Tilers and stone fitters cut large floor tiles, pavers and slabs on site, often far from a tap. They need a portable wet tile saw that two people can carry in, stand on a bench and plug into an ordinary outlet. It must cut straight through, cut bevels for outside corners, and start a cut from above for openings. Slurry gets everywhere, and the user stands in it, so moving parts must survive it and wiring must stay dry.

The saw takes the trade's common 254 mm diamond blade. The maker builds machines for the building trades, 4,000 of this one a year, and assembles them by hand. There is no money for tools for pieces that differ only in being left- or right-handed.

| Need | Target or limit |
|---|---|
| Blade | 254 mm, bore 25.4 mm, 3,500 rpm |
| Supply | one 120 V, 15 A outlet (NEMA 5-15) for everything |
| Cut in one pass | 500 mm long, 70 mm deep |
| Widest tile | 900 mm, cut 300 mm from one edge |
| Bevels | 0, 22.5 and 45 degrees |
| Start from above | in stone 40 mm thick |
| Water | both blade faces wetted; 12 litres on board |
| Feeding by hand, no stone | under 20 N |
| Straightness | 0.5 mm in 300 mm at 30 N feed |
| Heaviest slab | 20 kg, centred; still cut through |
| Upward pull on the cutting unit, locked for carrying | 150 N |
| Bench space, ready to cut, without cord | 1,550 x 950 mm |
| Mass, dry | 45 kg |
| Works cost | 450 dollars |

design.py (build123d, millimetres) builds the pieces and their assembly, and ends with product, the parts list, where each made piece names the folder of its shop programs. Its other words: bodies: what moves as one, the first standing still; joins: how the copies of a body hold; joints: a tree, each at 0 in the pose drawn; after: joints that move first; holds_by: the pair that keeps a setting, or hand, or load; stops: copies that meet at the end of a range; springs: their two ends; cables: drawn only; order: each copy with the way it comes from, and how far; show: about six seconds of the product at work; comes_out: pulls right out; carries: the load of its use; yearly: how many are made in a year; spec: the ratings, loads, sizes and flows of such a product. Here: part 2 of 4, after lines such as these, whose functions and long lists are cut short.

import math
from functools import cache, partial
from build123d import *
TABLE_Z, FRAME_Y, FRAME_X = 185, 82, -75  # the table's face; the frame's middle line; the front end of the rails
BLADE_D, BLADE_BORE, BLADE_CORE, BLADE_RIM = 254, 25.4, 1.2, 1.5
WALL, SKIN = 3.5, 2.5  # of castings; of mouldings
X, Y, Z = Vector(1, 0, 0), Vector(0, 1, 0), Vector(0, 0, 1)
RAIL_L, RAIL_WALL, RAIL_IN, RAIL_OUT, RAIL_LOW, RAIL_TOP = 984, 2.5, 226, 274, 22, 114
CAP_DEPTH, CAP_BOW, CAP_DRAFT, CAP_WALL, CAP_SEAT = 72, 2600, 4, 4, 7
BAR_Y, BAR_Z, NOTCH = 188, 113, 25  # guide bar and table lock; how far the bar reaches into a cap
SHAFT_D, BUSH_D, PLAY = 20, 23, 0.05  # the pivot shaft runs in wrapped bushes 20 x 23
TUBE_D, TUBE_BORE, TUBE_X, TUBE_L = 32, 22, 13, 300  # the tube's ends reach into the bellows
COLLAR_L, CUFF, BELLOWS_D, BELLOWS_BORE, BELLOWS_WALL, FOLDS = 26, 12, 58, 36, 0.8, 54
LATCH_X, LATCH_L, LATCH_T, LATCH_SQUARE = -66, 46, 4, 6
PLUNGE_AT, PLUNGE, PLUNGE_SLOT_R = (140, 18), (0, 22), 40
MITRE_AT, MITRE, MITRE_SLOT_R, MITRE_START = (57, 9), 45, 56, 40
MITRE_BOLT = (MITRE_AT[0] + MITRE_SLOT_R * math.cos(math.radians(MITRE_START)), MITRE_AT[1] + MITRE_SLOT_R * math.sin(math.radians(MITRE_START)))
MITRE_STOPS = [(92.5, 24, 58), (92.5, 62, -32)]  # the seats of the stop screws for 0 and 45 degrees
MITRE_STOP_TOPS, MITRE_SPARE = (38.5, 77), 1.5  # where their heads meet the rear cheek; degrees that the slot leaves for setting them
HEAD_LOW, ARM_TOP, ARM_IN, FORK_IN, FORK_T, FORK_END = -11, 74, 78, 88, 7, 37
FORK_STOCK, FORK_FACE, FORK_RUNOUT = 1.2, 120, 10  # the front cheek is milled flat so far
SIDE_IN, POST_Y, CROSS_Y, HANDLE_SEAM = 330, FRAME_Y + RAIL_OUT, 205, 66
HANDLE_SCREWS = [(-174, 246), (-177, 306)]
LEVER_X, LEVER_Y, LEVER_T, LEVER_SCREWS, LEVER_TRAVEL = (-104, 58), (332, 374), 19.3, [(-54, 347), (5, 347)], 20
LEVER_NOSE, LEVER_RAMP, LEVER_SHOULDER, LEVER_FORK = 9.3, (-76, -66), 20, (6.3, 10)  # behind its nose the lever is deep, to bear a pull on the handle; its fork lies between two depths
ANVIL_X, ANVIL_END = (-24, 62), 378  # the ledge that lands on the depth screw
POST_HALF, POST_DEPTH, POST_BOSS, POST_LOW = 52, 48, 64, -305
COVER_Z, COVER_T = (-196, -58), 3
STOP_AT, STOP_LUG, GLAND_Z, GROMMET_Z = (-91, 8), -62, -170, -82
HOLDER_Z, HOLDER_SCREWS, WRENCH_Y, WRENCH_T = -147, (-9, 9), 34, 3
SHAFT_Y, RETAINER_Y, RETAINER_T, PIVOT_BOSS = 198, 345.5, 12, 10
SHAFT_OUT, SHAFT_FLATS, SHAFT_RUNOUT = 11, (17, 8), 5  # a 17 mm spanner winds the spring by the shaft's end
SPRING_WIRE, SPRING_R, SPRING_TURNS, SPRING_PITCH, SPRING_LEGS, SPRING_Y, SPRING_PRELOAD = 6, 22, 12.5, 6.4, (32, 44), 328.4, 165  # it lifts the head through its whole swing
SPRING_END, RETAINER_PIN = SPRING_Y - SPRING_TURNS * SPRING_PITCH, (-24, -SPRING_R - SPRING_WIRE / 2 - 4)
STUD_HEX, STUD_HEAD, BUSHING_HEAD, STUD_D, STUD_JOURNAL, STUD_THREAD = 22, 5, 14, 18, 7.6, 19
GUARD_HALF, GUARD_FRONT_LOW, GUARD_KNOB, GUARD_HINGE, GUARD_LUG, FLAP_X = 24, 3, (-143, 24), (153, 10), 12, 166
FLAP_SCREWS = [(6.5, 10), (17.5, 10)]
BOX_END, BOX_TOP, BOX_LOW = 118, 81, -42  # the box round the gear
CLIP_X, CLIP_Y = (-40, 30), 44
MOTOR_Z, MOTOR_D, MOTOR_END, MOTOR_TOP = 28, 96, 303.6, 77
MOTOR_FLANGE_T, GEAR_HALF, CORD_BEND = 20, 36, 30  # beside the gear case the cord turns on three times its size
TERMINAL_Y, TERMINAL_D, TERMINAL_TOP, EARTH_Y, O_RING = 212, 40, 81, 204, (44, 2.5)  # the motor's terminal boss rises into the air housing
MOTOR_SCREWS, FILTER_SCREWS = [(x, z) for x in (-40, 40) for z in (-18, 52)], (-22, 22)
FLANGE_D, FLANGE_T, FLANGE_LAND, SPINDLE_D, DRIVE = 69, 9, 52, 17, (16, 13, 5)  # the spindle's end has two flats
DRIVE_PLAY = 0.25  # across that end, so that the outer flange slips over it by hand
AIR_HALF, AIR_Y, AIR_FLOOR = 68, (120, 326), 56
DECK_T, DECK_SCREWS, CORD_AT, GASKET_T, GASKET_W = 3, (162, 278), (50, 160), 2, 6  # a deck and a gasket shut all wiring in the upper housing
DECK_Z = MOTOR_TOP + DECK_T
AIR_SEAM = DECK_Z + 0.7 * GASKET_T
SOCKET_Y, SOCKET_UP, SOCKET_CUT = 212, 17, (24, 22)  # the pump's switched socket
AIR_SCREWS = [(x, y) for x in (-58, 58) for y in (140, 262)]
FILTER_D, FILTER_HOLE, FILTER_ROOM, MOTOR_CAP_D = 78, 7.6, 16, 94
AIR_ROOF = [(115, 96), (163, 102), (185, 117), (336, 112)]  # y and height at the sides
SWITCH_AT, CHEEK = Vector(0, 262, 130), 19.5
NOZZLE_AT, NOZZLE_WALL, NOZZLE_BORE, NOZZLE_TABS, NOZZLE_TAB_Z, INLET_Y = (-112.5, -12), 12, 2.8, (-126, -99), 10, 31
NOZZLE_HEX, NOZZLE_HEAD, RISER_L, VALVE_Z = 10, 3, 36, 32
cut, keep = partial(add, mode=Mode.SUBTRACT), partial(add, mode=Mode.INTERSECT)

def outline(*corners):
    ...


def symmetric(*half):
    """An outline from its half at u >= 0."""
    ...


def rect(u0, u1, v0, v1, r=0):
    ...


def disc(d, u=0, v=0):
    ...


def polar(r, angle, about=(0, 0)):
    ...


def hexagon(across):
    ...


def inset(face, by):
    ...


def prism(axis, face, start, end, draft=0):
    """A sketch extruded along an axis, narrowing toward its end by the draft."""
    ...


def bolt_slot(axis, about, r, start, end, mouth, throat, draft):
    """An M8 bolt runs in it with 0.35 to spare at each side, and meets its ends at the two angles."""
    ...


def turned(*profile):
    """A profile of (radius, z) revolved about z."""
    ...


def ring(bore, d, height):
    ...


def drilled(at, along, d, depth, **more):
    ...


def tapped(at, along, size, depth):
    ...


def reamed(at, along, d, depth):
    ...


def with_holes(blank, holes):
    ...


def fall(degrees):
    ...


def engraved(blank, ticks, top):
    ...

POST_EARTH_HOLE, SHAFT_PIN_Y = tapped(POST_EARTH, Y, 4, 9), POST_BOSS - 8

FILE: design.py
def wrench_holder_body():
    with BuildPart() as body:
        add(prism("X", rect(5, WRENCH_Y, -18, 18, 3), 0, -SKIN, 1))
        add(prism("X", rect(WRENCH_Y - 11, WRENCH_Y + 11, -18, 18), 0, -2 * WRENCH_T - 0.6 - SKIN, 1))
    return body.part

def make_wrench_holder():
    with BuildPart() as holder:
        add(wrench_holder_body())
        cut(prism("X", rect(WRENCH_Y - 8.4, WRENCH_Y + 8.4, -20, 20), 0, -2 * WRENCH_T - 0.6, 1))
        cut([prism("X", disc(3.4, 11, z), 0, -SKIN) for z in HOLDER_SCREWS])
    return holder.part


def make_wrench():
    """17 mm jaw, hardened; it hangs in the holder by its shoulders."""
    with BuildPart() as wrench:
        add(prism("Z", symmetric((5.5, -108, 5), (7.5, 0, 0.8), (13, 0, 1), (19.5, 14, 14), (14, 34, 1), (8.65, 34, 1), (8.65, 14, 7)), 0, WRENCH_T))
        cut(prism("Z", disc(5, 0, -101), 0, WRENCH_T))
    return wrench.part


SHAFT_L = POST_Y + POST_BOSS + SHAFT_OUT - SHAFT_Y
SHAFT_HOLES = [drilled((SHAFT_D / 2, 0, y - SHAFT_Y), -X, d, SHAFT_D + 2) for y, d in ((RETAINER_Y - RETAINER_T / 2, 6.6), (POST_Y + SHAFT_PIN_Y, 6))]
SPACER_BORE, SPACER_D, SPACER_L = SHAFT_D + 0.4, 33, RETAINER_Y - RETAINER_T - CROSS_Y - PIVOT_BOSS - 1.4  # the spring's arbor
SPACER_PIN = ((SPACER_BORE + SPACER_D) / 4, 0)  # it keeps the arbor on the retainer until the shaft is in
SPACER_HOLE = drilled((*SPACER_PIN, 0), Z, 3, 12)
RETAINER_HOLES = [*[drilled((*at, RETAINER_T), -Z, d, RETAINER_T + 2) for at, d in ((RETAINER_PIN, 8), (SPACER_PIN, 3))], reamed((0, 0, RETAINER_T), -Z, SHAFT_D, RETAINER_T + 2),
                  tapped((0, 20, RETAINER_T / 2), -Y, 6, 13), drilled((0, -20, RETAINER_T / 2), Y, 6.6, 13)]  # a cross screw through the shaft carries the spring's torque


def make_pivot_shaft():
    across, length = SHAFT_FLATS
    with BuildPart() as shaft:
        add(Solid.make_cylinder((SHAFT_D - PLAY) / 2, SHAFT_L))
        cut([prism("Y", rect(side * across / 2, side * 30, SHAFT_L - length - SHAFT_RUNOUT, SHAFT_L + 20, SHAFT_RUNOUT), -SHAFT_D, SHAFT_D) for side in (-1, 1)])
    return with_holes(shaft.part, SHAFT_HOLES)


def retainer_blank():
    """Its arm clears the head's walls all the way from the slack spring to the wound one."""
    return prism("Z", outline((20, 20, 14), (-20, 20, 14), (-35, -37, 8), (-16, -37, 6), (-11, -20, 6), (20, -20, 14)), 0, RETAINER_T)


def make_spring_retainer():
    return with_holes(retainer_blank(), RETAINER_HOLES)


def make_spring_spacer():
    with BuildPart() as spacer:
        add(ring(SPACER_BORE, SPACER_D, SPACER_L))
    return with_holes(spacer.part, [SPACER_HOLE])


def make_torsion_spring():
    """Wound about z; both legs point to the front."""
    with BuildPart() as spring:
        with BuildLine() as path:
            coil = Helix(SPRING_PITCH, SPRING_TURNS * SPRING_PITCH, SPRING_R)
            Line(coil @ 0 - Y * SPRING_LEGS[0], coil @ 0)
            Line(coil @ 1, coil @ 1 - Y * SPRING_LEGS[1])
        with BuildSketch(Plane(coil @ 0 - Y * SPRING_LEGS[0], z_dir=Y)):
            Circle(SPRING_WIRE / 2)
        sweep(path=path.wire(), is_frenet=True)
    return spring.part


# Head
SIDE_PROFILE = [(-198, HEAD_LOW), (-195, 80, 14), (-40, 100, 600), (150, 100, 90), (197, 50, 50), (199, HEAD_LOW)]
FRONT_ARM = [(-105, 340), (-105, 178, 20), (-97, 141, 6), (-ARM_IN, 141, 8), (-ARM_IN, 340)]
REAR_ARM = [(ARM_IN, 340), (ARM_IN, 152, 10), (FORK_IN + 1, 140), (FORK_IN + 1, 110), (100, 110, 5), (152, 168, 40), (192, 250, 60), (192, 340)]
SUPPORT = [(-95, 168), (-95, 228), (-186, 228, 9), (-186, 196, 14)]
HANDLE = [(-182, 222), (-193, 280, 300), (-186, 335), (-161, 335), (-168, 280, 275), (-157, 222)]


def arm(plan, top, wall, edge=0):
    with BuildPart() as form:
        add(prism("Z", inset(outline(*plan), wall), HEAD_LOW, top - wall, 1))
        if edge > wall:
            fillet(form.faces().sort_by(Axis.Z)[-1].edges().filter_by(lambda e: abs((e % 0.5).Y) > 0.6), edge - wall)
    return form.part


def rear_arm(wall):
    with BuildPart() as form:
        add(arm(REAR_ARM if not wall else [(x, y + 12.5 * (y == 340), *r) for x, y, *r in REAR_ARM], ARM_TOP, wall, 0))
        keep(prism("Y", inset(outline((60, -30), (60, ARM_TOP + 1), (194, ARM_TOP + 1, 58), (196, -30)), wall), 100, 360))
    return form.part


def support(plan, wall):
    with BuildPart() as form:
        add(arm(plan, 95, wall))
        keep(prism("Y", inset(outline((-187, -30), (-184, 85, 16), (-140, 86, 40), (-90, ARM_TOP - 3), (-90, -30)), wall), 160, 240))
    return form.part


def side_plate(wall):
    with BuildPart() as form:
        add(prism("Y", inset(outline((-198.5, -30), *SIDE_PROFILE[1:-1], (199.5, -30)), wall), SIDE_IN, POST_Y))
        keep(prism("Z", rect(-220, 220, SIDE_IN + wall, POST_Y + 3 if not wall else POST_Y - wall), HEAD_LOW, 110, 0.8))
    return form.part


@cache
def head_body():
    with BuildPart() as body:
        add([side_plate(0), arm(FRONT_ARM, ARM_TOP, 0), rear_arm(0), support(SUPPORT, 0), arm(HANDLE, 82, 0, 9)])
        plate = outline((FORK_END, HEAD_LOW), (FORK_END + 2, ARM_TOP + 2, 10), (148, ARM_TOP + 2, 4), (150, HEAD_LOW))
        add(prism("X", plate, -FORK_IN - FORK_T, -ARM_IN).intersect(prism("Z", rect(-120, FORK_STOCK - FORK_IN, 0, 200), HEAD_LOW, 90, 0.6)))
        add(prism("X", plate, FORK_IN, FORK_IN + FORK_T).intersect(prism("Z", rect(FORK_IN + 0.7, FORK_IN + FORK_T, 0, 200), HEAD_LOW, 90, 0.6)))
    return body.part


LEVER_HOLES = [tapped((*at, HEAD_LOW), Z, 5, 12) for at in LEVER_SCREWS]
HANDLE_HOLES = [tapped((*at, HANDLE_SEAM), Z, 4, 9) for at in HANDLE_SCREWS]
PLUNGE_HOLE = tapped((PLUNGE_AT[0] - PLUNGE_SLOT_R, POST_Y, PLUNGE_AT[1]), -Y, 8, 16)
HEAD_HOLES = LEVER_HOLES + HANDLE_HOLES + [PLUNGE_HOLE, reamed((PLUNGE_AT[0], POST_Y, PLUNGE_AT[1]), -Y, BUSH_D, POST_Y - CROSS_Y + 2),
                                           reamed((-FORK_IN - FORK_T, *MITRE_AT), X, STUD_D, 2 * (FORK_IN + FORK_T) + 2)]


def mitre_slot():
    return bolt_slot("X", MITRE_AT, MITRE_SLOT_R, MITRE_START - MITRE_SPARE, MITRE_START + MITRE + MITRE_SPARE, -FORK_IN - FORK_T, FORK_STOCK - FORK_IN, 1.5)


def head_pockets():
    """They core the tall bosses from behind."""
    (x, z), strips = PLUNGE_AT, [(PLUNGE_HOLE["at"].X, 4, PLUNGE_AT[1] + 8), *[(x, 2.5, 5) for x, _ in LEVER_SCREWS]]
    over_bush = prism("Y", outline((x - 13, z + 10, 1), (x + 13, z + 10, 1), (x + 13, 85, 2), (x - 13, 95, 2)), POST_Y, POST_Y - 7, 2)
    return [over_bush.cut(prism("Y", disc(31, x, z), POST_Y - 7, POST_Y, 2)), *[prism("Y", rect(u - half, u + half, low, 93, 2), POST_Y, POST_Y - 10, 2) for u, half, low in strips]]


def bush_window():
    """It cores the inner bush's boss through the arm's roof"""
    x, z = PLUNGE_AT
    return prism("Z", rect(x - 13.4, x + 13.4, CROSS_Y + 3.6, CROSS_Y + PIVOT_BOSS + 4, 1), ARM_TOP + 1, z + 10, 0.6).cut(prism("Y", disc(31, x, z), CROSS_Y, CROSS_Y + PIVOT_BOSS + 1))


def stop_notch():
    """The 45 degree stop screw meets its flank squarely."""
    top, side = MITRE_STOP_TOPS[1] - MITRE_AT[0], MITRE_STOPS[1][2] + 6 - MITRE_AT[1]
    return prism("X", Pos(*MITRE_AT) * Rot(0, 0, MITRE) * rect(top - 20, top, side - 20, side, 1), FORK_IN - 8, FORK_IN + 12)


def head_casting():
    (x, z), bolt = PLUNGE_AT, PLUNGE_HOLE["at"].X
    with BuildPart() as room:
        add([side_plate(WALL), rear_arm(WALL), arm([(u, min(v, SIDE_IN + WALL), *r) for u, v, *r in FRONT_ARM], ARM_TOP, WALL)])
        add([support([(-104, 170), (-104, 228), *SUPPORT[2:]], WALL), arm([(-182.6, 224.5), HANDLE[1], (-186.5, SIDE_IN + WALL), (-161.5, SIDE_IN + WALL), HANDLE[4], (-157.6, 224.5)], 82, WALL, 9)])
        cut(prism("Z", rect(ARM_IN - WALL, 220, POST_Y - FORK_T - 0.6, 370), 110, HEAD_LOW, 0.6))
        cut(prism("Z", rect(70, 200, CROSS_Y - 0.3, CROSS_Y + 7.3), ARM_TOP, HEAD_LOW, 0.6))
        for span, top in (((POST_Y - PIVOT_BOSS - 1, 370), 110), ((CROSS_Y - 0.3, CROSS_Y + PIVOT_BOSS + 0.9), ARM_TOP)):
            cut(prism("Z", rect(x - 17, x + 17, *span), top, z - 17, 0.6) & prism("Y", rect(x - 17, x + 17, z - 16, 140, 16.9), CROSS_Y - 1, 370))
        cut(prism("Z", rect(bolt - 8, bolt + 8, POST_Y - 14, 370), 110, z - 7, 0.6))
        cut(prism("Z", rect(x - 41, x - 35, SPRING_END - 12, SPRING_END + 8), ARM_TOP, z + SPRING_R + SPRING_WIRE / 2, 1))
        cut([prism("Z", rect(u - 5.9, u + 5.9, v - 5.9, 370, 3), 110, HEAD_LOW, 0.55) for u, v in LEVER_SCREWS])
        cut([prism("Z", rect(u - 20, u + 20, v - 4.2, v + 4.2), 82, HANDLE_SEAM, 1) for u, v in HANDLE_SCREWS])
    with BuildPart() as head:
        add(head_body())
        cut(room.part)
        cut(prism("Y", outline((-106, HEAD_LOW), (-180, 42, 30), (-210, 54), (-210, HEAD_LOW)), 160, 360))
        cut(prism("Z", rect(-215, -140, 228.2, SIDE_IN - 0.2), HEAD_LOW, HANDLE_SEAM, 0.6))
        cut(prism("Y", outline((197, 30), (197, HEAD_LOW, 38), (150, HEAD_LOW), (150, -20), (220, -20), (220, 30)), 240, 360))
        cut(prism("X", outline((FORK_END, 20), (FORK_END, HEAD_LOW, 20), (70, HEAD_LOW), (70, -20), (20, -20), (20, 20)), -100, 100))
        add(prism("Y", rect(*ANVIL_X, HEAD_LOW - 5, HEAD_LOW + 7), POST_Y - 2, ANVIL_END, 2).split(Plane.XY.offset(HEAD_LOW)))
        cut([mitre_slot(), stop_notch(), bush_window(), *head_pockets()])
    return head.part


def make_head():
    clamping_face = prism("Z", rect(-FORK_IN, 2 * FORK_RUNOUT - FORK_IN + 0.02, 0, FORK_FACE + FORK_RUNOUT, FORK_RUNOUT), HEAD_LOW - 1, ARM_TOP + 3)
    return with_holes(head_casting().cut(clamping_face), HEAD_HOLES)


def handle_cover_form(wall):
    with BuildPart() as form:
        plan = [(-182.2, 230), (-191.7, 280, 300), (-185.6, 328), (-163, 328), (-169.3, 280, 275), (-159.8, 230)]
        add(prism("Z", inset(outline(*plan), wall), HANDLE_SEAM, HANDLE_SEAM - 12 + wall, 3))
        fillet(form.faces().sort_by(Axis.Z)[0].edges().filter_by(lambda e: abs((e % 0.5).Y) > 0.6), 7 - wall)
    return form.part


def handle_cover_body():
    with BuildPart() as body:
        add(handle_cover_form(0))
        cut([prism("Z", disc(9, *at), HANDLE_SEAM - 13, HANDLE_SEAM - SKIN, 1) for at in HANDLE_SCREWS])
    return body.part


def make_handle_cover():
    with BuildPart() as room:
        add(handle_cover_form(SKIN))
        cut([prism("Z", disc(13.5, *at), HANDLE_SEAM - 13, HANDLE_SEAM, 1) for at in HANDLE_SCREWS])
    with BuildPart() as cover:
        add(handle_cover_body())
        cut(room.part)
        cut([prism("Z", disc(4.5, *at), HANDLE_SEAM, HANDLE_SEAM - SKIN) for at in HANDLE_SCREWS])
    return cover.part

def lever_form(wall):
    (front, rear), (inner, outer) = LEVER_X, LEVER_Y
    plan = outline((front, inner, 6), (rear, inner, 6), (rear, outer, 2 + wall), (front, outer, 6))
    ramp = outline((-120, HEAD_LOW - LEVER_NOSE), (LEVER_RAMP[0], HEAD_LOW - LEVER_NOSE), (LEVER_RAMP[1], HEAD_LOW - LEVER_T), (LEVER_RAMP[1], -50), (-120, -50))
    with BuildPart() as form:
        add(prism("Z", inset(plan, wall), HEAD_LOW, HEAD_LOW - LEVER_T + wall, 2))
        cut(prism("Y", inset(ramp, -wall), *LEVER_Y))
        add(prism("Z", inset(rect(front + 1, LEVER_RAMP[1] + 8, inner + 1, outer - 1, 8), wall), HEAD_LOW, HEAD_LOW - 13 + wall, 6))
    return form.part


FORK_AT, LEVER_RIB = (PLUNGE_AT[0] + STOP_AT[0], POST_Y + STOP_AT[1]), LEVER_SCREWS[1][0] - 4.6  # a cross rib takes the fork's twist to the rear screw
FORK_WELL = Pos(*FORK_AT) * rect(-6.5, 20, -6.5, 6.5, 3)


def lever_body():
    with BuildPart() as body:
        add(lever_form(0))
        cut(prism("Z", FORK_WELL, HEAD_LOW - LEVER_T, HEAD_LOW - LEVER_FORK[1], 1))
    return body.part


def make_plunge_lever():
    """Pushed back, its forked tail lies under the depth screw's head and locks the head down"""
    (u, v), (x, y), low = FORK_AT, LEVER_SCREWS[1], HEAD_LOW - LEVER_T
    slots = [Pos(*at) * rect(-3.1, 3.1 + LEVER_TRAVEL, -3.1, 3.1, 3) for at in LEVER_SCREWS]
    ribs = [rect(LEVER_RAMP[1] + 6, u, v - 1.4, v + 1.4), rect(LEVER_RIB - 1.5, LEVER_RIB + 1.5, *LEVER_Y)]
    end = x + LEVER_TRAVEL + 6.1
    collars = [inset(slots[0], -3), outline((LEVER_RIB, y - 6.1), (end, y - 6.1, 6), (end, y + 6.1, 6), (LEVER_RIB, y + 6.1)), rect(u - 9.5, u + 20, v - 9.5, v + 20, 5)]
    with BuildPart() as room:
        add(lever_form(3))
        cut([prism("Z", face, low, HEAD_LOW, 0.6) for face in ribs + collars])
        fillet([edge for edge in room.edges() if abs((edge % 0.5).Z) > 0.9 and abs(edge.center().X - LEVER_RIB) < 2], 1.5)
    with BuildPart() as lever:
        add(lever_body())
        cut(room.part)
        cut([prism("Z", inset(slot, -0.1), HEAD_LOW, low, 0.6) for slot in slots])
        cut(prism("Z", FORK_WELL, HEAD_LOW, HEAD_LOW - LEVER_FORK[0], 1))
        cut(prism("Z", outline((u - 3.6, v - 3.4, 3.3), (u + 5, v - 3.4), (u + 10, v - 5), (u + 10, v + 5), (u + 5, v + 3.4), (u - 3.6, v + 3.4, 3.3)), HEAD_LOW, low, 0.6))
    return lever.part


STUD_END = STUD_JOURNAL + STUD_THREAD
STUD = [(STUD_D / 2 - 0.02, 0), (STUD_D / 2 - 0.02, STUD_JOURNAL), (7, STUD_JOURNAL), (7, STUD_JOURNAL + 3), (8, STUD_JOURNAL + 3), (8, STUD_END - 1), (7, STUD_END)]
POINTER_HOLE = tapped((0, 0, -STUD_HEAD), Z, 6, 11)
WIRE_BORE, BUSHING_GLAND_HOLE = 10.5, tapped((0, 0, -BUSHING_HEAD), Z, 16, 9)


def stud_blank(head):
    with BuildPart() as stud:
        add(prism("Z", hexagon(STUD_HEX), 0, -head))
        add(turned((0, 0), *STUD, (0, STUD_END)))
    return stud.part


def make_pivot_stud():
    return with_holes(stud_blank(STUD_HEAD), [POINTER_HOLE])


def make_wire_bushing():
    return with_holes(stud_blank(BUSHING_HEAD), [drilled((0, 0, STUD_END), -Z, WIRE_BORE, STUD_END + BUSHING_HEAD), BUSHING_GLAND_HOLE])


SCALE_T = 0.8
SCALE_TICKS = [(polar(42, -a), polar(36 if k % 9 else 32, -a)) for k in range(19) for a in [k * MITRE / 18]]


def scale_blank():
    return prism("Z", Face(Wire([Edge.make_line(polar(17, 8), polar(43, 8)), Edge.make_three_point_arc(polar(43, 8), (43, 0), polar(43, -MITRE - 8)),
                                 Edge.make_line(polar(43, -MITRE - 8), polar(17, -MITRE - 8)), Edge.make_three_point_arc(polar(17, -MITRE - 8), (17, 0), polar(17, 8))])), 0, SCALE_T)


def make_mitre_scale():
    return engraved(scale_blank(), SCALE_TICKS, SCALE_T)


def make_pointer():
    with BuildPart() as pointer:
        add(prism("Z", outline((-9, -10, 7), (38, 0, 1), (-9, 10, 7)), 0, 1.5))
        cut(prism("Z", disc(6.4), 0, 1.5))
    return pointer.part


# Guards
GUARD_ARCH = [(-151, -70), (-147, 48, 30), (-92, 122, 45), (-20, 138, 200), (50, 138, 45), (135, 62, 70), (146, -70)]
GUARD_HEM = [(-170, GUARD_FRONT_LOW), (-70, GUARD_FRONT_LOW, 2), (-67, -29, 4), (-37, -41, 60), (14, -41, 60), (60, -29, 60), (91, -10, 20), (170, -3), (170, 160), (-170, 160)]


def guard_form(side, wall, hem=None):
    with BuildPart() as form:
        add(prism("Y", inset(outline(*GUARD_ARCH), wall), 0, side * (GUARD_HALF - wall), 2))
        fillet(form.faces().sort_by(Axis.Y)[-(side > 0)].edges(), 9 - wall)
        if hem:
            keep(prism("Y", outline(*hem), 0, side * (GUARD_HALF + 1), 1.5))
    return form.part


def hinge_lug(end):
    return outline((126, 2), (end, 2, 5), (end, 18, 5), (146, 18, 6), (136, 31), (124, 31))


def lug_pocket(depth):
    return prism("Y", rect(139.3, 145.6, 4.5, 17, 2), 0, depth, 2)


def outer_guard_body():
    with BuildPart() as body:
        add(guard_form(-1, 0, GUARD_HEM))
        add([prism("Y", disc(17, *GUARD_KNOB), 0, -GUARD_HALF, 1), prism("Y", hinge_lug(163), 0, -GUARD_LUG, 2)])
    return body.part


def make_outer_guard():
    with BuildPart() as guard:
        add(outer_guard_body())
        cut(guard_form(-1, 3).cut(prism("Y", disc(17.6, *GUARD_KNOB), -GUARD_HALF, 0, 1)))
        cut([lug_pocket(3 - GUARD_LUG), *[prism("Y", disc(9.2, *at), 0, -GUARD_HALF, 1) for at in (GUARD_KNOB, GUARD_HINGE)]])
    return guard.part


@cache
def inner_guard_body():
    with BuildPart() as pocket:
        add(prism("Y", rect(-81, 81, BOX_LOW + 4, BOX_TOP - 4, 8), BOX_END, GUARD_HALF, 0.6))
        cut([prism("Y", rect(side * (FORK_IN - STUD_THREAD), side * 95, MITRE_AT[1] - 11.5, MITRE_AT[1] + 11.5, 4), GUARD_HALF, MITRE_AT[0] + 11.5, 0.6) for side in (-1, 1)])
        cut(prism("Y", rect(-95, -75.5, MITRE_BOLT[1] - 7, MITRE_BOLT[1] + 7, 2), GUARD_HALF, MITRE_BOLT[0] + 9, 0.6))
    with BuildPart() as body:
        add(guard_form(1, 0, [*GUARD_HEM[:1], (-90, GUARD_FRONT_LOW, 2), (-89, BOX_LOW - 1, 2), (100, BOX_LOW - 1, 2), (101, -10, 2), *GUARD_HEM[-3:]]))
        add([prism("Y", disc(17, *GUARD_KNOB), 0, GUARD_HALF, 1), prism("Y", hinge_lug(FLAP_X), 0, GUARD_HALF, 1)])
        add(prism("Y", rect(-85, 85, BOX_LOW, BOX_TOP, 11), GUARD_HALF, BOX_END, 0.6))
        add(prism("X", outline((GUARD_HALF, -8), (BOX_END - 6, -6, 5), (BOX_END - 6, 58, 5), (GUARD_HALF, 60)), -FORK_IN, -82))
        add(prism("X", outline((GUARD_HALF, -6), (MITRE_AT[0] + 14, -5, 10), (MITRE_AT[0] + 14, 23, 10), (GUARD_HALF, 24)), 82, FORK_IN))
        x, y, z = MITRE_STOPS[1]
        add([prism("Y", face, GUARD_HALF, y, 0.6) for face in (disc(10.8, x, z), rect(82, x, z - 2.4, z + 2.4))])
        add(prism("Y", rect(-28, 22, BOX_TOP - 3, BOX_TOP + 1.2, 1), GUARD_HALF, 84, 0.6))  # the rating plate's pad
        cut(pocket.part)
    return body.part


def box_top(x, y):
    return Vector(x, y, BOX_TOP - (y - GUARD_HALF) * fall(0.6))


BOX_DOWN = Vector(0, -fall(0.6), -1).normalized()
STUD_HOLES = [tapped((side * FORK_IN, *MITRE_AT), -X * side, 16, STUD_THREAD + 3.5) for side in (-1, 1)]
MITRE_HOLE, GUARD_KNOB_HOLE = tapped((-FORK_IN, *MITRE_BOLT), X, 8, 16), tapped((GUARD_KNOB[0], 0, GUARD_KNOB[1]), Y, 8, 27)
NOZZLE_HOLES = [tapped((x, GUARD_HALF, NOZZLE_TAB_Z), -Y, 4, 11) for x in NOZZLE_TABS]
STOP_HOLES = [tapped(seat, -Y, 5, 13) for seat in MITRE_STOPS]
BOX_DRAIN = drilled((64, GUARD_HALF + 5, BOX_LOW), Z, 6, 6)  # at the box's lowest edge when it is tilted
CLIP_HOLES = [tapped(box_top(x, CLIP_Y), BOX_DOWN, 4, 7) for x in CLIP_X]
FLAP_HOLES = [drilled((FLAP_X - y * fall(1), y, z), Vector(-1, -fall(1), 0).normalized(), 3.3, 10) for y, z in FLAP_SCREWS]
GUARD_HOLES = [*STUD_HOLES, MITRE_HOLE, GUARD_KNOB_HOLE, *NOZZLE_HOLES, *STOP_HOLES, BOX_DRAIN, *CLIP_HOLES, *FLAP_HOLES]


def pad_pockets(side):
    """They core the threaded bosses from the pads' faces."""
    strips = [(MITRE_AT[0] - 10, MITRE_AT[1], 8.5, STUD_THREAD - 4), *[(MITRE_BOLT[0] - 7.5, MITRE_BOLT[1], 4, 7)] * (side < 0)]
    return [prism("X", rect(GUARD_HALF + 2.5, end, z - half, z + half, 2), side * FORK_IN, side * (FORK_IN - depth), 2) for end, z, half, depth in strips]


def inner_guard_casting():
    with BuildPart() as room:
        add(guard_form(1, 4))
        cut(prism("Y", disc(17.6, *GUARD_KNOB), GUARD_HALF, 0, 1))
        cut([prism("Y", disc(10, hole["at"].X, hole["at"].Z), GUARD_HALF, 16, 2) for hole in (*NOZZLE_HOLES, STOP_HOLES[0])])
    with BuildPart() as guard:
        add(inner_guard_body())
        cut(room.part)
        cut([prism("Y", face, 0, GUARD_HALF, 1) for face in (disc(9.2, *GUARD_HINGE), disc(46), *[disc(7.4, *at) for at in MOTOR_SCREWS])])
        x, y, z = MITRE_STOPS[1]
        cut([lug_pocket(GUARD_HALF - 4), *pad_pockets(-1), *pad_pockets(1), prism("Y", disc(5.6, x, z), GUARD_HALF - 4, y - 19, 1)])
    return guard.part


def make_inner_guard():
    return with_holes(inner_guard_casting(), GUARD_HOLES)


def flap_body():
    with BuildPart() as body:
        add(prism("X", rect(-42, 42, -102, 18, 4), 0, 3))
        add([prism("X", rect(-41, 41, z - 1.5, z + 1.5), 3, 4.5, 10) for z in range(-96, 0, 6)])
        add([prism("X", rect(y - 1.5, y + 1.5, z - 1.5, z + 1.5), 0, -1.5, 10) for z in range(-96, 0, 6) for y in (-38, 38)])
    return body.part


def make_splash_flap():
    with BuildPart() as flap:
        add(flap_body())
        cut([prism("X", disc(4.4, *at), 0, 3) for at in FLAP_SCREWS])
    return flap.part


FLANGE_BACK = [(FLANGE_D / 2, 0), (FLANGE_D / 2, 4), (16, FLANGE_T)]
FLANGE_DISH = 0.35  # the flanges bear at their rims
SPIGOT = (BLADE_BORE - 0.05) / 2


def make_inner_flange():
    """Its spigot centres a blade with a bore of 25.4 mm."""
    with BuildPart() as flange:
        add(turned((0, -1), (SPIGOT, -1), (SPIGOT, FLANGE_DISH), (FLANGE_LAND / 2, 0), *FLANGE_BACK, (0, FLANGE_T)))
        cut(prism("Z", disc(SPINDLE_D), -1, FLANGE_T))
    return flange.part


def drive_section(play=0):
    return rect(-DRIVE[0] / 2 + play, DRIVE[0] / 2 - play, -DRIVE[1] / 2 + play, DRIVE[1] / 2 - play, DRIVE[2])


def make_outer_flange():
    with BuildPart() as flange:
        add(turned((0, FLANGE_DISH), (SPIGOT, FLANGE_DISH), (FLANGE_LAND / 2, 0), *FLANGE_BACK, (0, FLANGE_T)))
        cut(prism("Z", drive_section(), 0, FLANGE_T))
    return flange.part


# Air housing
AIR_PLAN = [(AIR_HALF, AIR_Y[0], 5), (AIR_HALF, AIR_Y[1], 42)]


def air_plan(wall):
    return inset(symmetric(*AIR_PLAN), wall)


def lower_housing_form(wall, top):
    return prism("Z", air_plan(wall - (DECK_Z - AIR_FLOOR) * fall(2)), AIR_FLOOR, top, 2)


def lower_housing_body():
    with BuildPart() as body:
        add(lower_housing_form(0, DECK_Z))
        add([prism("Z", disc(9, *at), DECK_Z, AIR_SEAM, 2) for at in AIR_SCREWS])
        cut([prism("Z", disc(3.5, *at), AIR_SEAM, AIR_SEAM - 16, 0.5) for at in AIR_SCREWS])
    return body.part


def make_lower_air_housing():
    """A shut deck on the motor's back, with a drip skirt at each side."""
    with BuildPart() as room:
        add([lower_housing_form(SKIN, MOTOR_TOP), prism("Z", rect(-43, 43, 100, 340), AIR_FLOOR, MOTOR_TOP, 3)])
        cut([prism("Z", disc(9, *at), MOTOR_TOP, AIR_SEAM - 18.5, 1) for at in AIR_SCREWS])
    with BuildPart() as housing:
        add(lower_housing_body())
        cut(room.part)
        cut([prism("Z", face, MOTOR_TOP, DECK_Z, 1) for face in (disc(TERMINAL_D + 1, 0, TERMINAL_Y), disc(16.1, *CORD_AT), *[disc(5.5, 0, y) for y in DECK_SCREWS])])
    return housing.part


GASKET_IN, (EAR_X, EAR_FRONT), (_, EAR_REAR) = AIR_HALF - GASKET_W, *AIR_SCREWS[2:]
GASKET_WINDOW = [(EAR_X - 9, AIR_Y[0] + GASKET_W, 3), (EAR_X - 9, EAR_FRONT + 9, 3), (GASKET_IN, EAR_FRONT + 9, 3), (GASKET_IN, EAR_REAR - 9, 3),
                 (EAR_X - 9, EAR_REAR - 9, 3), (EAR_X - 9, EAR_REAR + 9, 3), (GASKET_IN, EAR_REAR + 9, 3), (GASKET_IN, AIR_Y[1] - GASKET_W, 42 - GASKET_W)]
GASKET_HOLE = 9


def make_housing_gasket():
    """Closed-cell EPDM foam, squeezed by 30%"""
    with BuildPart() as gasket:
        add(prism("Z", air_plan(0), 0, GASKET_T))
        cut([prism("Z", face, 0, GASKET_T) for face in (symmetric(*GASKET_WINDOW), *[disc(GASKET_HOLE, *at) for at in AIR_SCREWS])])
    return gasket.part


def upper_housing_form(wall):
    def section(y, z):
        a, b, half = Vector(-72, y, z - 1 - wall), Vector(72, y, z - 1 - wall), Vector(0, y, z + 8 - wall)
        return Wire([Edge.make_three_point_arc(a, half, b), *Wire.make_polygon([b, (72, y, 70), (-72, y, 70), a], close=False).edges()])

    with BuildPart() as form:
        add(prism("Z", air_plan(wall), AIR_SEAM, 140, 2))
        keep(Solid.make_loft([section(y + 0.3 * wall, z) for y, z in AIR_ROOF], ruled=True))
    return form.part


def air_windows(wall):
    """Blind pockets."""
    return [prism("Z", inset(rect(x - 13, x + 13, 166, 182, 2), -wall), 132, 95 - wall, 2) for x in (-40, 0, 40)]


def switch_plinth(wall):
    return prism("Z", inset(rect(-CHEEK - 1, CHEEK + 1, SWITCH_AT.Y - 26, SWITCH_AT.Y + 26, 4), wall), 105, SWITCH_AT.Z - wall, 2)


def upper_housing_body():
    with BuildPart() as cheeks:
        add(prism("X", outline((230, 105), (233, 147, 14), (284, 153, 16), (319, 105)), -30, 30))
        keep([prism("Z", rect(side * CHEEK, side * (CHEEK + 4), 220, 330), 105, 170, 0.7) for side in (-1, 1)])
    with BuildPart() as body:
        add([upper_housing_form(0), switch_plinth(0), cheeks.part])
        cut(air_windows(0) + [prism("Z", disc(10.2, *at), 135, AIR_SEAM + 3, 0.7) for at in AIR_SCREWS])
    return body.part


def socket_window():
    (width, height), z = SOCKET_CUT, AIR_SEAM + SOCKET_UP
    return prism("X", rect(SOCKET_Y - width / 2, SOCKET_Y + width / 2, z - height / 2, z + height / 2, 1), AIR_HALF - 4, AIR_HALF + 40, -1)


CHEEK_HOLES = [drilled((side * (CHEEK + 4), 243, SWITCH_AT.Z + 5), -X * side, 4, 6) for side in (-1, 1)]


def upper_housing_moulding():
    with BuildPart() as room:
        add([upper_housing_form(SKIN), switch_plinth(SKIN)])
        cut(air_windows(2) + [prism("Z", disc(14.2, *at), 135, AIR_SEAM, 0.7) for at in AIR_SCREWS])
        cut([prism("Z", rect(x, math.copysign(75, x), y - 6, y + 6), 135, AIR_SEAM, 0.7) for x, y in AIR_SCREWS])
    with BuildPart() as housing:
        add(upper_housing_body())
        cut(room.part)
        cut(socket_window())
        cut([prism("Z", disc(4.6, *at), AIR_SEAM, AIR_SEAM + 3) for at in AIR_SCREWS])
        cut(prism("Z", rect(-13, 13, SWITCH_AT.Y - 17, SWITCH_AT.Y + 17), SWITCH_AT.Z - SKIN, SWITCH_AT.Z))
    return housing.part


def make_upper_air_housing():
    return with_holes(upper_housing_moulding(), CHEEK_HOLES)


def motor_cap_form(wall):
    with BuildPart() as form:
        add(prism("Z", disc(MOTOR_CAP_D - 2 * wall), 0, FILTER_ROOM + SKIN - wall, 2))
        fillet(form.faces().sort_by(Axis.Z)[-1].edges(), 4 - wall)
    return form.part


def make_motor_cap():
    """The air intake, on the side away from the blade; with the motor tilted, it comes off for rinsing the filter"""
    slots = [rect(-half, half, side * y - 2, side * y + 2, 1.5) for y, half in ((10, 37), (17, 34), (24, 29), (31, 21)) for side in (-1, 1)]
    with BuildPart() as cap:
        add(motor_cap_form(0))
        cut(motor_cap_form(SKIN))
        cut([prism("Z", face, FILTER_ROOM, FILTER_ROOM + SKIN, 3) for face in (*slots, *[disc(4.7, x) for x in FILTER_SCREWS])])
    return cap.part


def make_air_filter():
    with BuildPart() as foam:
        add(prism("Z", disc(FILTER_D), 0, 10))
        cut([prism("Z", disc(FILTER_HOLE, x), 0, 10) for x in FILTER_SCREWS])
    return foam.part


# Water module
NOZZLE_LOW, NOZZLE_TOP = -28, GUARD_FRONT_LOW - 0.3


def nozzle_holder_form(wall):
    with BuildPart() as form:
        add(prism("Z", inset(outline((-50, -33), (-50, 33), (-160, 33, 32), (-160, -33, 32)), wall), NOZZLE_LOW, NOZZLE_TOP - wall, 10))
        add(prism("Z", disc(22 - 2 * wall, NOZZLE_AT[0], INLET_Y), NOZZLE_LOW, NOZZLE_TOP - wall, 3))
        if not wall:
            keep(prism("Z", outline((-70.5, -50), (-70.5, 0), (-91.5, 0), (-91.5, 50), (-180, 50), (-180, -50)), NOZZLE_LOW, NOZZLE_TOP, 1))
    return form.part


def nozzle_holder_body():
    with BuildPart() as body:
        add(nozzle_holder_form(0))
        add([prism("Z", rect(x - 6, x + 6, GUARD_HALF, GUARD_HALF + 3), NOZZLE_TOP, NOZZLE_TAB_Z + 6, 0.5) for x in NOZZLE_TABS])
    return body.part


TAB_EYES = [drilled((x, GUARD_HALF + 3, NOZZLE_TAB_Z), -Y, 4.5, 5) for x in NOZZLE_TABS]


def nozzle_holder_moulding():
    x, z = NOZZLE_AT
    with BuildPart() as holder:
        add(nozzle_holder_body())
        cut(nozzle_holder_form(SKIN))
        cut(prism("Z", rect(-134, -60, -9.5, 9.5, 5), NOZZLE_TOP - SKIN, NOZZLE_TOP))
        cut(prism("Z", disc(10, x, INLET_Y), NOZZLE_TOP - SKIN, NOZZLE_TOP))
        add([prism("Z", rect(x - 9, x + 9, side * (NOZZLE_WALL - 0.1), side * (NOZZLE_WALL + SKIN + 0.1)), NOZZLE_TOP - SKIN, z - 6, 0.5) for side in (-1, 1)])
        cut(prism("Y", Pos(x, z) * symmetric((2.8, -8), (2.55, 2.6, 2.4)), -16, 16))
    return holder.part


def make_nozzle_holder():
    return with_holes(nozzle_holder_moulding(), TAB_EYES)


NOZZLE = [(2, 0), (2, 2), (2.5, 2), (2.5, 7), (2, 7.5)]


def make_nozzle():
    """It screws into the M5 port of its fitting, with thread sealant; a 10 mm spanner reaches it from below."""
    with BuildPart() as nozzle:
        add(prism("Z", hexagon(NOZZLE_HEX), 0, -NOZZLE_HEAD))
        add(turned((0, 0), *NOZZLE, (0, NOZZLE[-1][1])))
        cut(prism("Z", disc(NOZZLE_BORE), -NOZZLE_HEAD, 8))
    return nozzle.part


# Bought parts
HEADS = {"ISO4762": {5: (8.5, 5, 4), 6: (10, 6, 5), 8: (13, 8, 6), 10: (16, 10, 8)}, "ISO7380": {4: (7.6, 2.2, 2.5), 5: (9.5, 2.75, 3), 6: (10.5, 3.3, 4)}, "ISO7045": {4: (8, 3.1, 2.5)},
         "TAPPING": {2.9: (5.5, 2.4, 2), 4.2: (8, 3.5, 2.5)}}  # across, height and socket
HEXAGONS = {4: (7, 2.8), 5: (8, 3.5), 6: (10, 4), 8: (13, 5.3), 10: (17, 6.4), 12: (18, 7.5)}
WASHERS = {4: (4.3, 9, 0.8), 8: (8.4, 16, 1.6), 10: (10.5, 20, 2)}
WASHER_T = WASHERS[8][2]
LOCK_WASHERS = {5: (5.1, 9.2, 1.2), 6: (6.1, 11.8, 1.6), 10: (10.2, 18.1, 2.2)}  # DIN 127 B, under the short screws
CURVED_T, CURVED_WASHERS = 0.5, {4: (4.3, 8), 5: (5.3, 10)}  # DIN 137 A; drawn flat, they keep the screws tight as the plastic under them settles
LOCK_T = {d: size[2] for d, size in LOCK_WASHERS.items()}


@cache
def screw(kind, d, length):
    with BuildPart() as piece:
        add(turned((0, -length), (d / 2 - 0.5, -length), (d / 2, 0.5 - length), (d / 2, 0), (0, 0)))
        if kind == "ISO4017":
            add(prism("Z", hexagon(HEXAGONS[d][0]), 0, HEXAGONS[d][1]))
        elif kind == "ISO4026":
            cut(prism("Z", hexagon(d / 2), 0, -2))
        elif kind == "ISO10642":
            add(turned((0, 0), (1.12 * d, 0), (d / 2, -0.62 * d), (0, -0.62 * d)))
            cut(prism("Z", hexagon(0.6 * d), 0, -2))
        else:
            across, height, socket = HEADS[kind][d]
            add(turned((0, 0), (across / 2, 0), (across / 2, height, 0.6 if kind == "ISO4762" else 0.8 * height), (0, height)))
            cut(prism("Z", hexagon(socket), height, 0.4 * height))
    return piece.part


def nut(d, height):
    return prism("Z", hexagon(HEXAGONS[d][0]), 0, height).cut(Solid.make_cylinder(d / 2, height))


def lock_washer(d):
    """Pressed flat."""
    return ring(*LOCK_WASHERS[d]).cut(prism("Z", rect(0, d, -0.2, 0.2), 0, LOCK_T[d]))

def bearing_outer_ring():
    """With its two seals."""
    return turned((6.3, 0.3), (9.6, 0.3), (9.6, 0), (11, 0), (11, 7), (9.6, 7), (9.6, 6.7), (6.3, 6.7))


def shoulder_screw(length):
    with BuildPart() as piece:
        add(turned((0, -9.5), (2.5, -9.5), (2.5, 0), (2.98, 0), (2.98, length), (5, length), (5, length + 4.5, 0.5), (0, length + 4.5)))
        cut(prism("Z", hexagon(3), length + 4.5, length + 2))
    return piece.part


def gland(d, cable, height):
    with BuildPart() as piece:
        add(turned((0, -8), (d / 2, -8), (d / 2, 5.5), (d / 2 + 2.4, 5.5), (d / 2 + 2.4, height, 2.5), (0, height)))
        add(prism("Z", hexagon(d + 3), 0, 3.5))
        cut(prism("Z", disc(cable), -8, height))
    return piece.part


def bellows(length):
    """The folds at their fitted length, with the cuff that stays on the collar."""
    step, band, depth, seat = length / (2 * FOLDS), (BELLOWS_D - BELLOWS_BORE) / 2, 0, TUBE_D / 2
    for _ in range(12):
        depth = band - BELLOWS_WALL * math.hypot(1, depth / step)
    outside = [(BELLOWS_D / 2 - depth * (k % 2), k * step) for k in range(1, 2 * FOLDS)]
    inside = [(r + depth - band, z) for r, z in outside[::-1]]
    return turned((seat + 1.5, -CUFF), (seat + 1.5, 0), *outside, (seat + 1.5, length), (seat, length), *inside, (seat, 0), (seat, -CUFF))


def grommet():
    return turned((4.8, -2), (10, -2), (10, 0), (8, 0), (8, COVER_T), (10, COVER_T), (10, COVER_T + 2), (4.8, COVER_T + 2))


def hose_clamp():
    with BuildPart() as clamp:
        add(ring(TUBE_D + 3, TUBE_D + 4.4, 8))
        add(prism("Y", rect(TUBE_D / 2 + 1.8, TUBE_D / 2 + 9, 0, 8, 2), -9, 9))
    return clamp.part


LOCK_REACH = LATCH_X - FRAME_X + NOTCH + CAP_WALL


def lock_barrel():
    return turned((4, -14), (6, -14), (6, 0), (10, 0), (10, 3, 1), (4, 3))


def lock_spindle():
    with BuildPart() as spindle:
        add(turned((0, -LOCK_REACH), (3.95, -LOCK_REACH), (3.95, 3.1), (8, 3.1), (8, 8, 1), (0, 8)))
        add(prism("Y", rect(-13, 13, 6, 24, 5), -2.5, 2.5))
        add(prism("Z", rect(*[-LATCH_SQUARE / 2, LATCH_SQUARE / 2] * 2, 1.5), -LOCK_REACH, 0.2 - LOCK_REACH - LATCH_T))
        cut(prism("Z", disc(4), -LOCK_REACH - LATCH_T, 8 - LOCK_REACH))
    return spindle.part


def motor():
    """Its fan draws at the rear end and blows out below, next to the gear"""
    bore, cord = O_RING
    with BuildPart() as piece:
        add(prism("Y", rect(-49, 49, -36, 70, 14), GUARD_HALF, GUARD_HALF + MOTOR_FLANGE_T))
        add(prism("Y", rect(-GEAR_HALF, GEAR_HALF, -36, 70, 14), GUARD_HALF + MOTOR_FLANGE_T, BOX_END))
        add(prism("Y", disc(MOTOR_D, 0, MOTOR_Z), BOX_END, MOTOR_END))
        add(prism("X", disc(24, 215, MOTOR_Z), -51, 51))  # brush caps
        add([prism("Z", rect(-28, 28, DECK_SCREWS[0] - 12, DECK_SCREWS[1] + 12, 4), 60, MOTOR_TOP), prism("Z", disc(TERMINAL_D, 0, TERMINAL_Y), MOTOR_TOP, TERMINAL_TOP)])
        add([prism("Z", rect(x - 3, x + 3, TERMINAL_Y + 9.6, TERMINAL_Y + 10.4), TERMINAL_TOP, TERMINAL_TOP + 10) for x in (-10, 10)])
        cut(Pos(0, TERMINAL_Y, MOTOR_TOP - 0.8 * cord) * ring(bore - 0.4, bore + 2 * cord + 1.4, cord))
        cut([prism("Z", disc(4, 0, EARTH_Y), TERMINAL_TOP, TERMINAL_TOP - 9), *[prism("Z", disc(5, 0, y), MOTOR_TOP, MOTOR_TOP - 12) for y in DECK_SCREWS]])
        cut([prism("Z", rect(x - 2, x + 2, BOX_END + 6, BOX_END + 28, 1.5), -30, MOTOR_Z + 4 - math.sqrt(MOTOR_D ** 2 / 4 - x * x)) for x in range(-32, 33, 8)])  # exhaust
        cut(prism("Y", disc(SPINDLE_D), GUARD_HALF, 70))
        cut([prism("Y", disc(6, *at), GUARD_HALF, GUARD_HALF + 16) for at in MOTOR_SCREWS])
        cut([prism("Y", disc(4, x, MOTOR_Z), MOTOR_END, MOTOR_END - 14) for x in FILTER_SCREWS])
        cut([prism("Y", rect(-14, 14, MOTOR_Z + z - 2, MOTOR_Z + z + 2, 1.5), MOTOR_END, MOTOR_END - 5) for z in range(-32, 33, 8)])  # air intake
    return piece.part


FLANGE_Y, SPINDLE_END = BLADE_CORE / 2 + FLANGE_T, -5.8


def motor_spindle():
    with BuildPart() as spindle:
        add(prism("Y", disc(SPINDLE_D - 0.04), -0.5, 69.8))
        add(prism("Y", rect(-11, 11, -8.5, 8.5, 7), FLANGE_Y, GUARD_HALF - 0.2))  # for the second wrench
        add(prism("Y", drive_section(DRIVE_PLAY / 2), -0.5, SPINDLE_END))
        cut(prism("Y", disc(10), -FLANGE_Y, 12))
    return spindle.part


def blade():
    r, core, rim = BLADE_D / 2, BLADE_CORE / 2, BLADE_RIM / 2
    return turned((BLADE_BORE / 2, -core), (r - 7, -core), (r - 7, -rim), (r, -rim), (r, rim), (r - 7, rim), (r - 7, core), (BLADE_BORE / 2, core))


SWITCH_TABS = [(x, y) for y in (-8, 8) for x in (-6, 6)]


def switch_case():
    with BuildPart() as case:
        add([prism("Z", rect(-16, 16, -20, 20, 2), 0, 2), prism("Z", rect(-12.9, 12.9, -16.9, 16.9), 0, -22)])
        add([prism("Z", rect(-10, 10, -2, 2), 2, 11), prism("X", disc(7, 0, 11), -10, 10)])
        add([prism("Z", rect(x - 3.15, x + 3.15, y - 0.4, y + 0.4), -22, -31) for x, y in SWITCH_TABS])
        add(prism("X", outline((-17.6, -SKIN - 0.1), (17.6, -SKIN - 0.1), (16.8, -10), (-16.8, -10)), -5, 5))  # clips
    return case.part


def switch_paddle():
    with BuildPart() as paddle:
        add(prism("X", outline((-25, 7.5, 1), (-24, 18, 7), (8, 23, 60), (50, 13, 1), (50, 9, 1), (14, 7.5)), -18, 18))
        cut([prism("X", disc(7.1, 0, 11), -10.1, 10.1), prism("X", symmetric((4, 7), (2.4, 11)), -10.1, 10.1)])
    return paddle.part


RISER_AT = INLET_Y - NOZZLE_WALL - SKIN


def fitting(inlet):
    """A block with a port M5 and a barb for 3/16 inch hose; with an inlet, a riser M8 x 1 for the valve as well."""
    with BuildPart() as piece:
        add([prism("Z", rect(-6, 6, -6, 6, 1), 0, 10), prism("X", disc(5, 0, 6.5), -6, -15)])
        if inlet:
            add([prism("Z", disc(8.6), 10, RISER_AT + 4.5), prism("Y", disc(8, 0, RISER_AT), 0, -RISER_L)])
            cut([prism("Z", disc(4.5), 0, RISER_AT + 2), prism("Y", disc(4.6, 0, RISER_AT), 0, -RISER_L)])
        cut([prism("Z", disc(5), 0, 8.5), prism("X", disc(3, 0, 6.5), 0, -15)])
    return piece.part


def valve_body():
    with BuildPart() as body:
        add([prism("Z", rect(-6, 6, -6, 6, 1), -16, 8), prism("Z", disc(6.6), 8, 22)])
        cut([prism("Z", disc(8), -16, -7), prism("Z", disc(4.6), -7, 22), prism("X", disc(8.1), -6, 4.5)])
    return body.part


def valve_handle():
    with BuildPart() as handle:
        add([prism("X", disc(8), 4.4, -6.2), prism("X", rect(-4.5, 4.5, -4.5, 17, 4), -6.2, -9)])
        cut(prism("Z", disc(4.6), -5, 5))
    return handle.part


def spring_pin(d, wall, length):
    return ring(d - 2 * wall, d, length).cut(prism("Z", rect(-0.06 * d, 0.06 * d, -d, 0), 0, length))


def cord_breaker():
    with BuildPart() as breaker:
        add(prism("Z", rect(-55, 55, -22, 22, 10), 0, 32, 3))
        add([prism("Z", disc(10, x), 32, 34) for x in (-20, 0, 20)])  # test, reset and overload buttons
    return breaker.part


def pump():
    with BuildPart() as piece:
        add(prism("Z", rect(0, 53, -27, 27, 4), 3, 75))
        add(prism("Y", outline((2, 3), (-52, 3), (-52, 42, 4), (-24, 70, 4), (2, 70)), -24, 24))
        add([prism("Z", disc(16, x, y), 0, 3) for x in (-40, 43) for y in (-17, 17)])  # suction feet
        add(prism("Z", disc(6.6, -12, 14), 70, 88))
        cut([prism("X", rect(y - 1.5, y + 1.5, 10, 62), -55, -36) for y in range(-18, 19, 6)])
        cut([prism("Z", disc(4.6, -12, 14), 88, 20), prism("X", disc(10, 12, 22), -38, -8)])
    return piece.part


def tube_clip():
    with BuildPart() as clip:
        add([prism("X", disc(12, -11, 6), -5, 5), prism("Z", rect(-5, 5, -11, 5), 0, 2)])
        cut([prism("X", disc(9.5, -11, 6), -5, 5), prism("Z", disc(4.3), 0, 2)])
    return clip.part


def ring_terminal():
    with BuildPart() as terminal:
        add([prism("Z", disc(8.5), 0, 0.8), prism("Z", rect(-2, 2, 0, -9), 0, 0.8), prism("Y", disc(5, 0, 2.5), -8, -18)])
        cut(prism("Z", disc(4.3), 0, 0.8))
    return terminal.part


# Mains plug, NEMA 5-15P
PLUG_NEMA_PITCH = 12.7  # from blade to blade
PLUG_NEMA_BLADE = 6.35  # width of the live blade
PLUG_NEMA_NEUTRAL = 6.35  # width of the neutral blade
PLUG_NEMA_THICK = 1.52  # blade thickness
PLUG_NEMA_LONG = 17.5  # length of the blades
PLUG_NEMA_PIN = 4.75  # earth pin's diameter (0 = no earth)
PLUG_NEMA_PIN_Y = 11.89  # earth pin below the blades
PLUG_NEMA_PIN_LONG = 20.6  # length of the earth pin
PLUG_NEMA_W = 26  # body's width
PLUG_NEMA_D = 27  # body's depth
PLUG_NEMA_OFF = 5.2  # body's middle below the blades
PLUG_NEMA_BODY = 26  # length of the body
PLUG_NEMA_RELIEF = 20  # length of the ribbed bend relief
PLUG_NEMA_CW = 9.6  # cord's width
PLUG_NEMA_CD = 9.6  # cord's thickness


def make_plug_nema_body():
    with BuildPart() as body:
        with BuildSketch():
            with Locations((0, -PLUG_NEMA_OFF)):
                RectangleRounded(PLUG_NEMA_W, PLUG_NEMA_D, min(PLUG_NEMA_W, PLUG_NEMA_D) * 0.3)
        extrude(amount=5)
        with BuildSketch(Plane.XY.offset(5)):
            with Locations((0, -PLUG_NEMA_OFF)):
                RectangleRounded(PLUG_NEMA_W, PLUG_NEMA_D, min(PLUG_NEMA_W, PLUG_NEMA_D) * 0.3)
        with BuildSketch(Plane.XY.offset(PLUG_NEMA_BODY)):
            with Locations((0, -PLUG_NEMA_OFF)):
                RectangleRounded(PLUG_NEMA_CW + 7, PLUG_NEMA_CD + 5, (PLUG_NEMA_CD + 5) * 0.4)
        loft()  # the grip narrows towards the cord
        for k in range(5):
            with BuildSketch(Plane.XY.offset(PLUG_NEMA_BODY + (k + 0.4) * PLUG_NEMA_RELIEF / 5)):
                with Locations((0, -PLUG_NEMA_OFF)):
                    RectangleRounded(PLUG_NEMA_CW + 5 - 0.6 * k, PLUG_NEMA_CD + 4 - 0.5 * k, (PLUG_NEMA_CD + 4 - 0.5 * k) * 0.45)
            extrude(amount=PLUG_NEMA_RELIEF / 5 * 0.6)  # ribs of the bend relief
        for wide, high in ((2, PLUG_NEMA_BODY + PLUG_NEMA_RELIEF), (0, PLUG_NEMA_BODY + PLUG_NEMA_RELIEF + 40)):
            with BuildSketch(Plane.XY.offset(PLUG_NEMA_BODY - 1)):
                with Locations((0, -PLUG_NEMA_OFF)):
                    RectangleRounded(PLUG_NEMA_CW + wide, PLUG_NEMA_CD + wide, (PLUG_NEMA_CD + wide) * 0.49)
            extrude(amount=high - PLUG_NEMA_BODY + 1)
    return body.part


def make_plug_nema_contacts():
    with BuildPart() as contacts:
        for x, wide in ((-PLUG_NEMA_PITCH / 2, PLUG_NEMA_NEUTRAL), (PLUG_NEMA_PITCH / 2, PLUG_NEMA_BLADE)):
            with BuildSketch(Plane.YZ.offset(x)):
                with Locations((0, -PLUG_NEMA_LONG / 2)):
                    Rectangle(wide, PLUG_NEMA_LONG)
                with Locations((0, -11.7)):
                    Circle(1.6, mode=Mode.SUBTRACT)
            extrude(amount=PLUG_NEMA_THICK / 2, both=True)
        tips = contacts.faces().group_by(Axis.Z)[0].edges()
        chamfer(tips, 0.5)
        if PLUG_NEMA_PIN:
            with Locations((0, -PLUG_NEMA_PIN_Y, -PLUG_NEMA_PIN_LONG / 2)):
                Cylinder(PLUG_NEMA_PIN / 2, PLUG_NEMA_PIN_LONG)
            fillet(contacts.faces().sort_by(Axis.Z)[0].edges(), PLUG_NEMA_PIN * 0.4)  # round nose
    return contacts.part


SOCKET_TABS = [(-PLUG_NEMA_PITCH / 2, 0), (PLUG_NEMA_PITCH / 2, 0), (0, -PLUG_NEMA_PIN_Y)]  # neutral, live and earth


def pump_socket():
    """NEMA 5-15R; its face is at z = 0."""
    half, high = SOCKET_CUT[0] / 2 - 0.15, SOCKET_CUT[1] / 2 - 0.15
    with BuildPart() as socket:
        add([Pos(0, -PLUG_NEMA_OFF) * prism("Z", face, 0, -depth) for face, depth in ((rect(-13.5, 13.5, -13.5, 13.5, 2), 2), (rect(-half, half, -high, high, 1), 23))])
        add([prism("Z", rect(x - 0.4, x + 0.4, y - 3, y + 3), -23, -31) for x, y in SOCKET_TABS])
        add(prism("Y", outline((-half - 0.7, -2.1 - SKIN), (half + 0.7, -2.1 - SKIN), (half - 0.1, -12), (0.1 - half, -12)), -PLUG_NEMA_OFF - 4, 4 - PLUG_NEMA_OFF))  # clips
        cut([prism("Z", Pos(*at) * rect(-PLUG_NEMA_THICK / 2, PLUG_NEMA_THICK / 2, -PLUG_NEMA_BLADE / 2, PLUG_NEMA_BLADE / 2), 0, -19) for at in SOCKET_TABS[:2]])
        cut(prism("Z", disc(PLUG_NEMA_PIN, *SOCKET_TABS[2]), 0, -21.5))
    return socket.part


def pump_plug():
    with BuildPart() as plug:
        add(Pos(0, -PLUG_NEMA_OFF) * prism("Z", rect(-13.5, 13.5, -13.5, 13.5, 6), 0, 16, 3))
        add(prism("X", disc(11, -PLUG_NEMA_OFF, 8), 0, -34))
    return plug.part


# Places
CAPS = [Location((FRAME_X, FRAME_Y, 0), (0, 0, 180)), Location((FRAME_X + RAIL_L, FRAME_Y, 0))]
LEFT_RAIL, RIGHT_RAIL = Location((FRAME_X, FRAME_Y, 0)), Location((FRAME_X + RAIL_L, FRAME_Y, 0), (0, 0, 180))
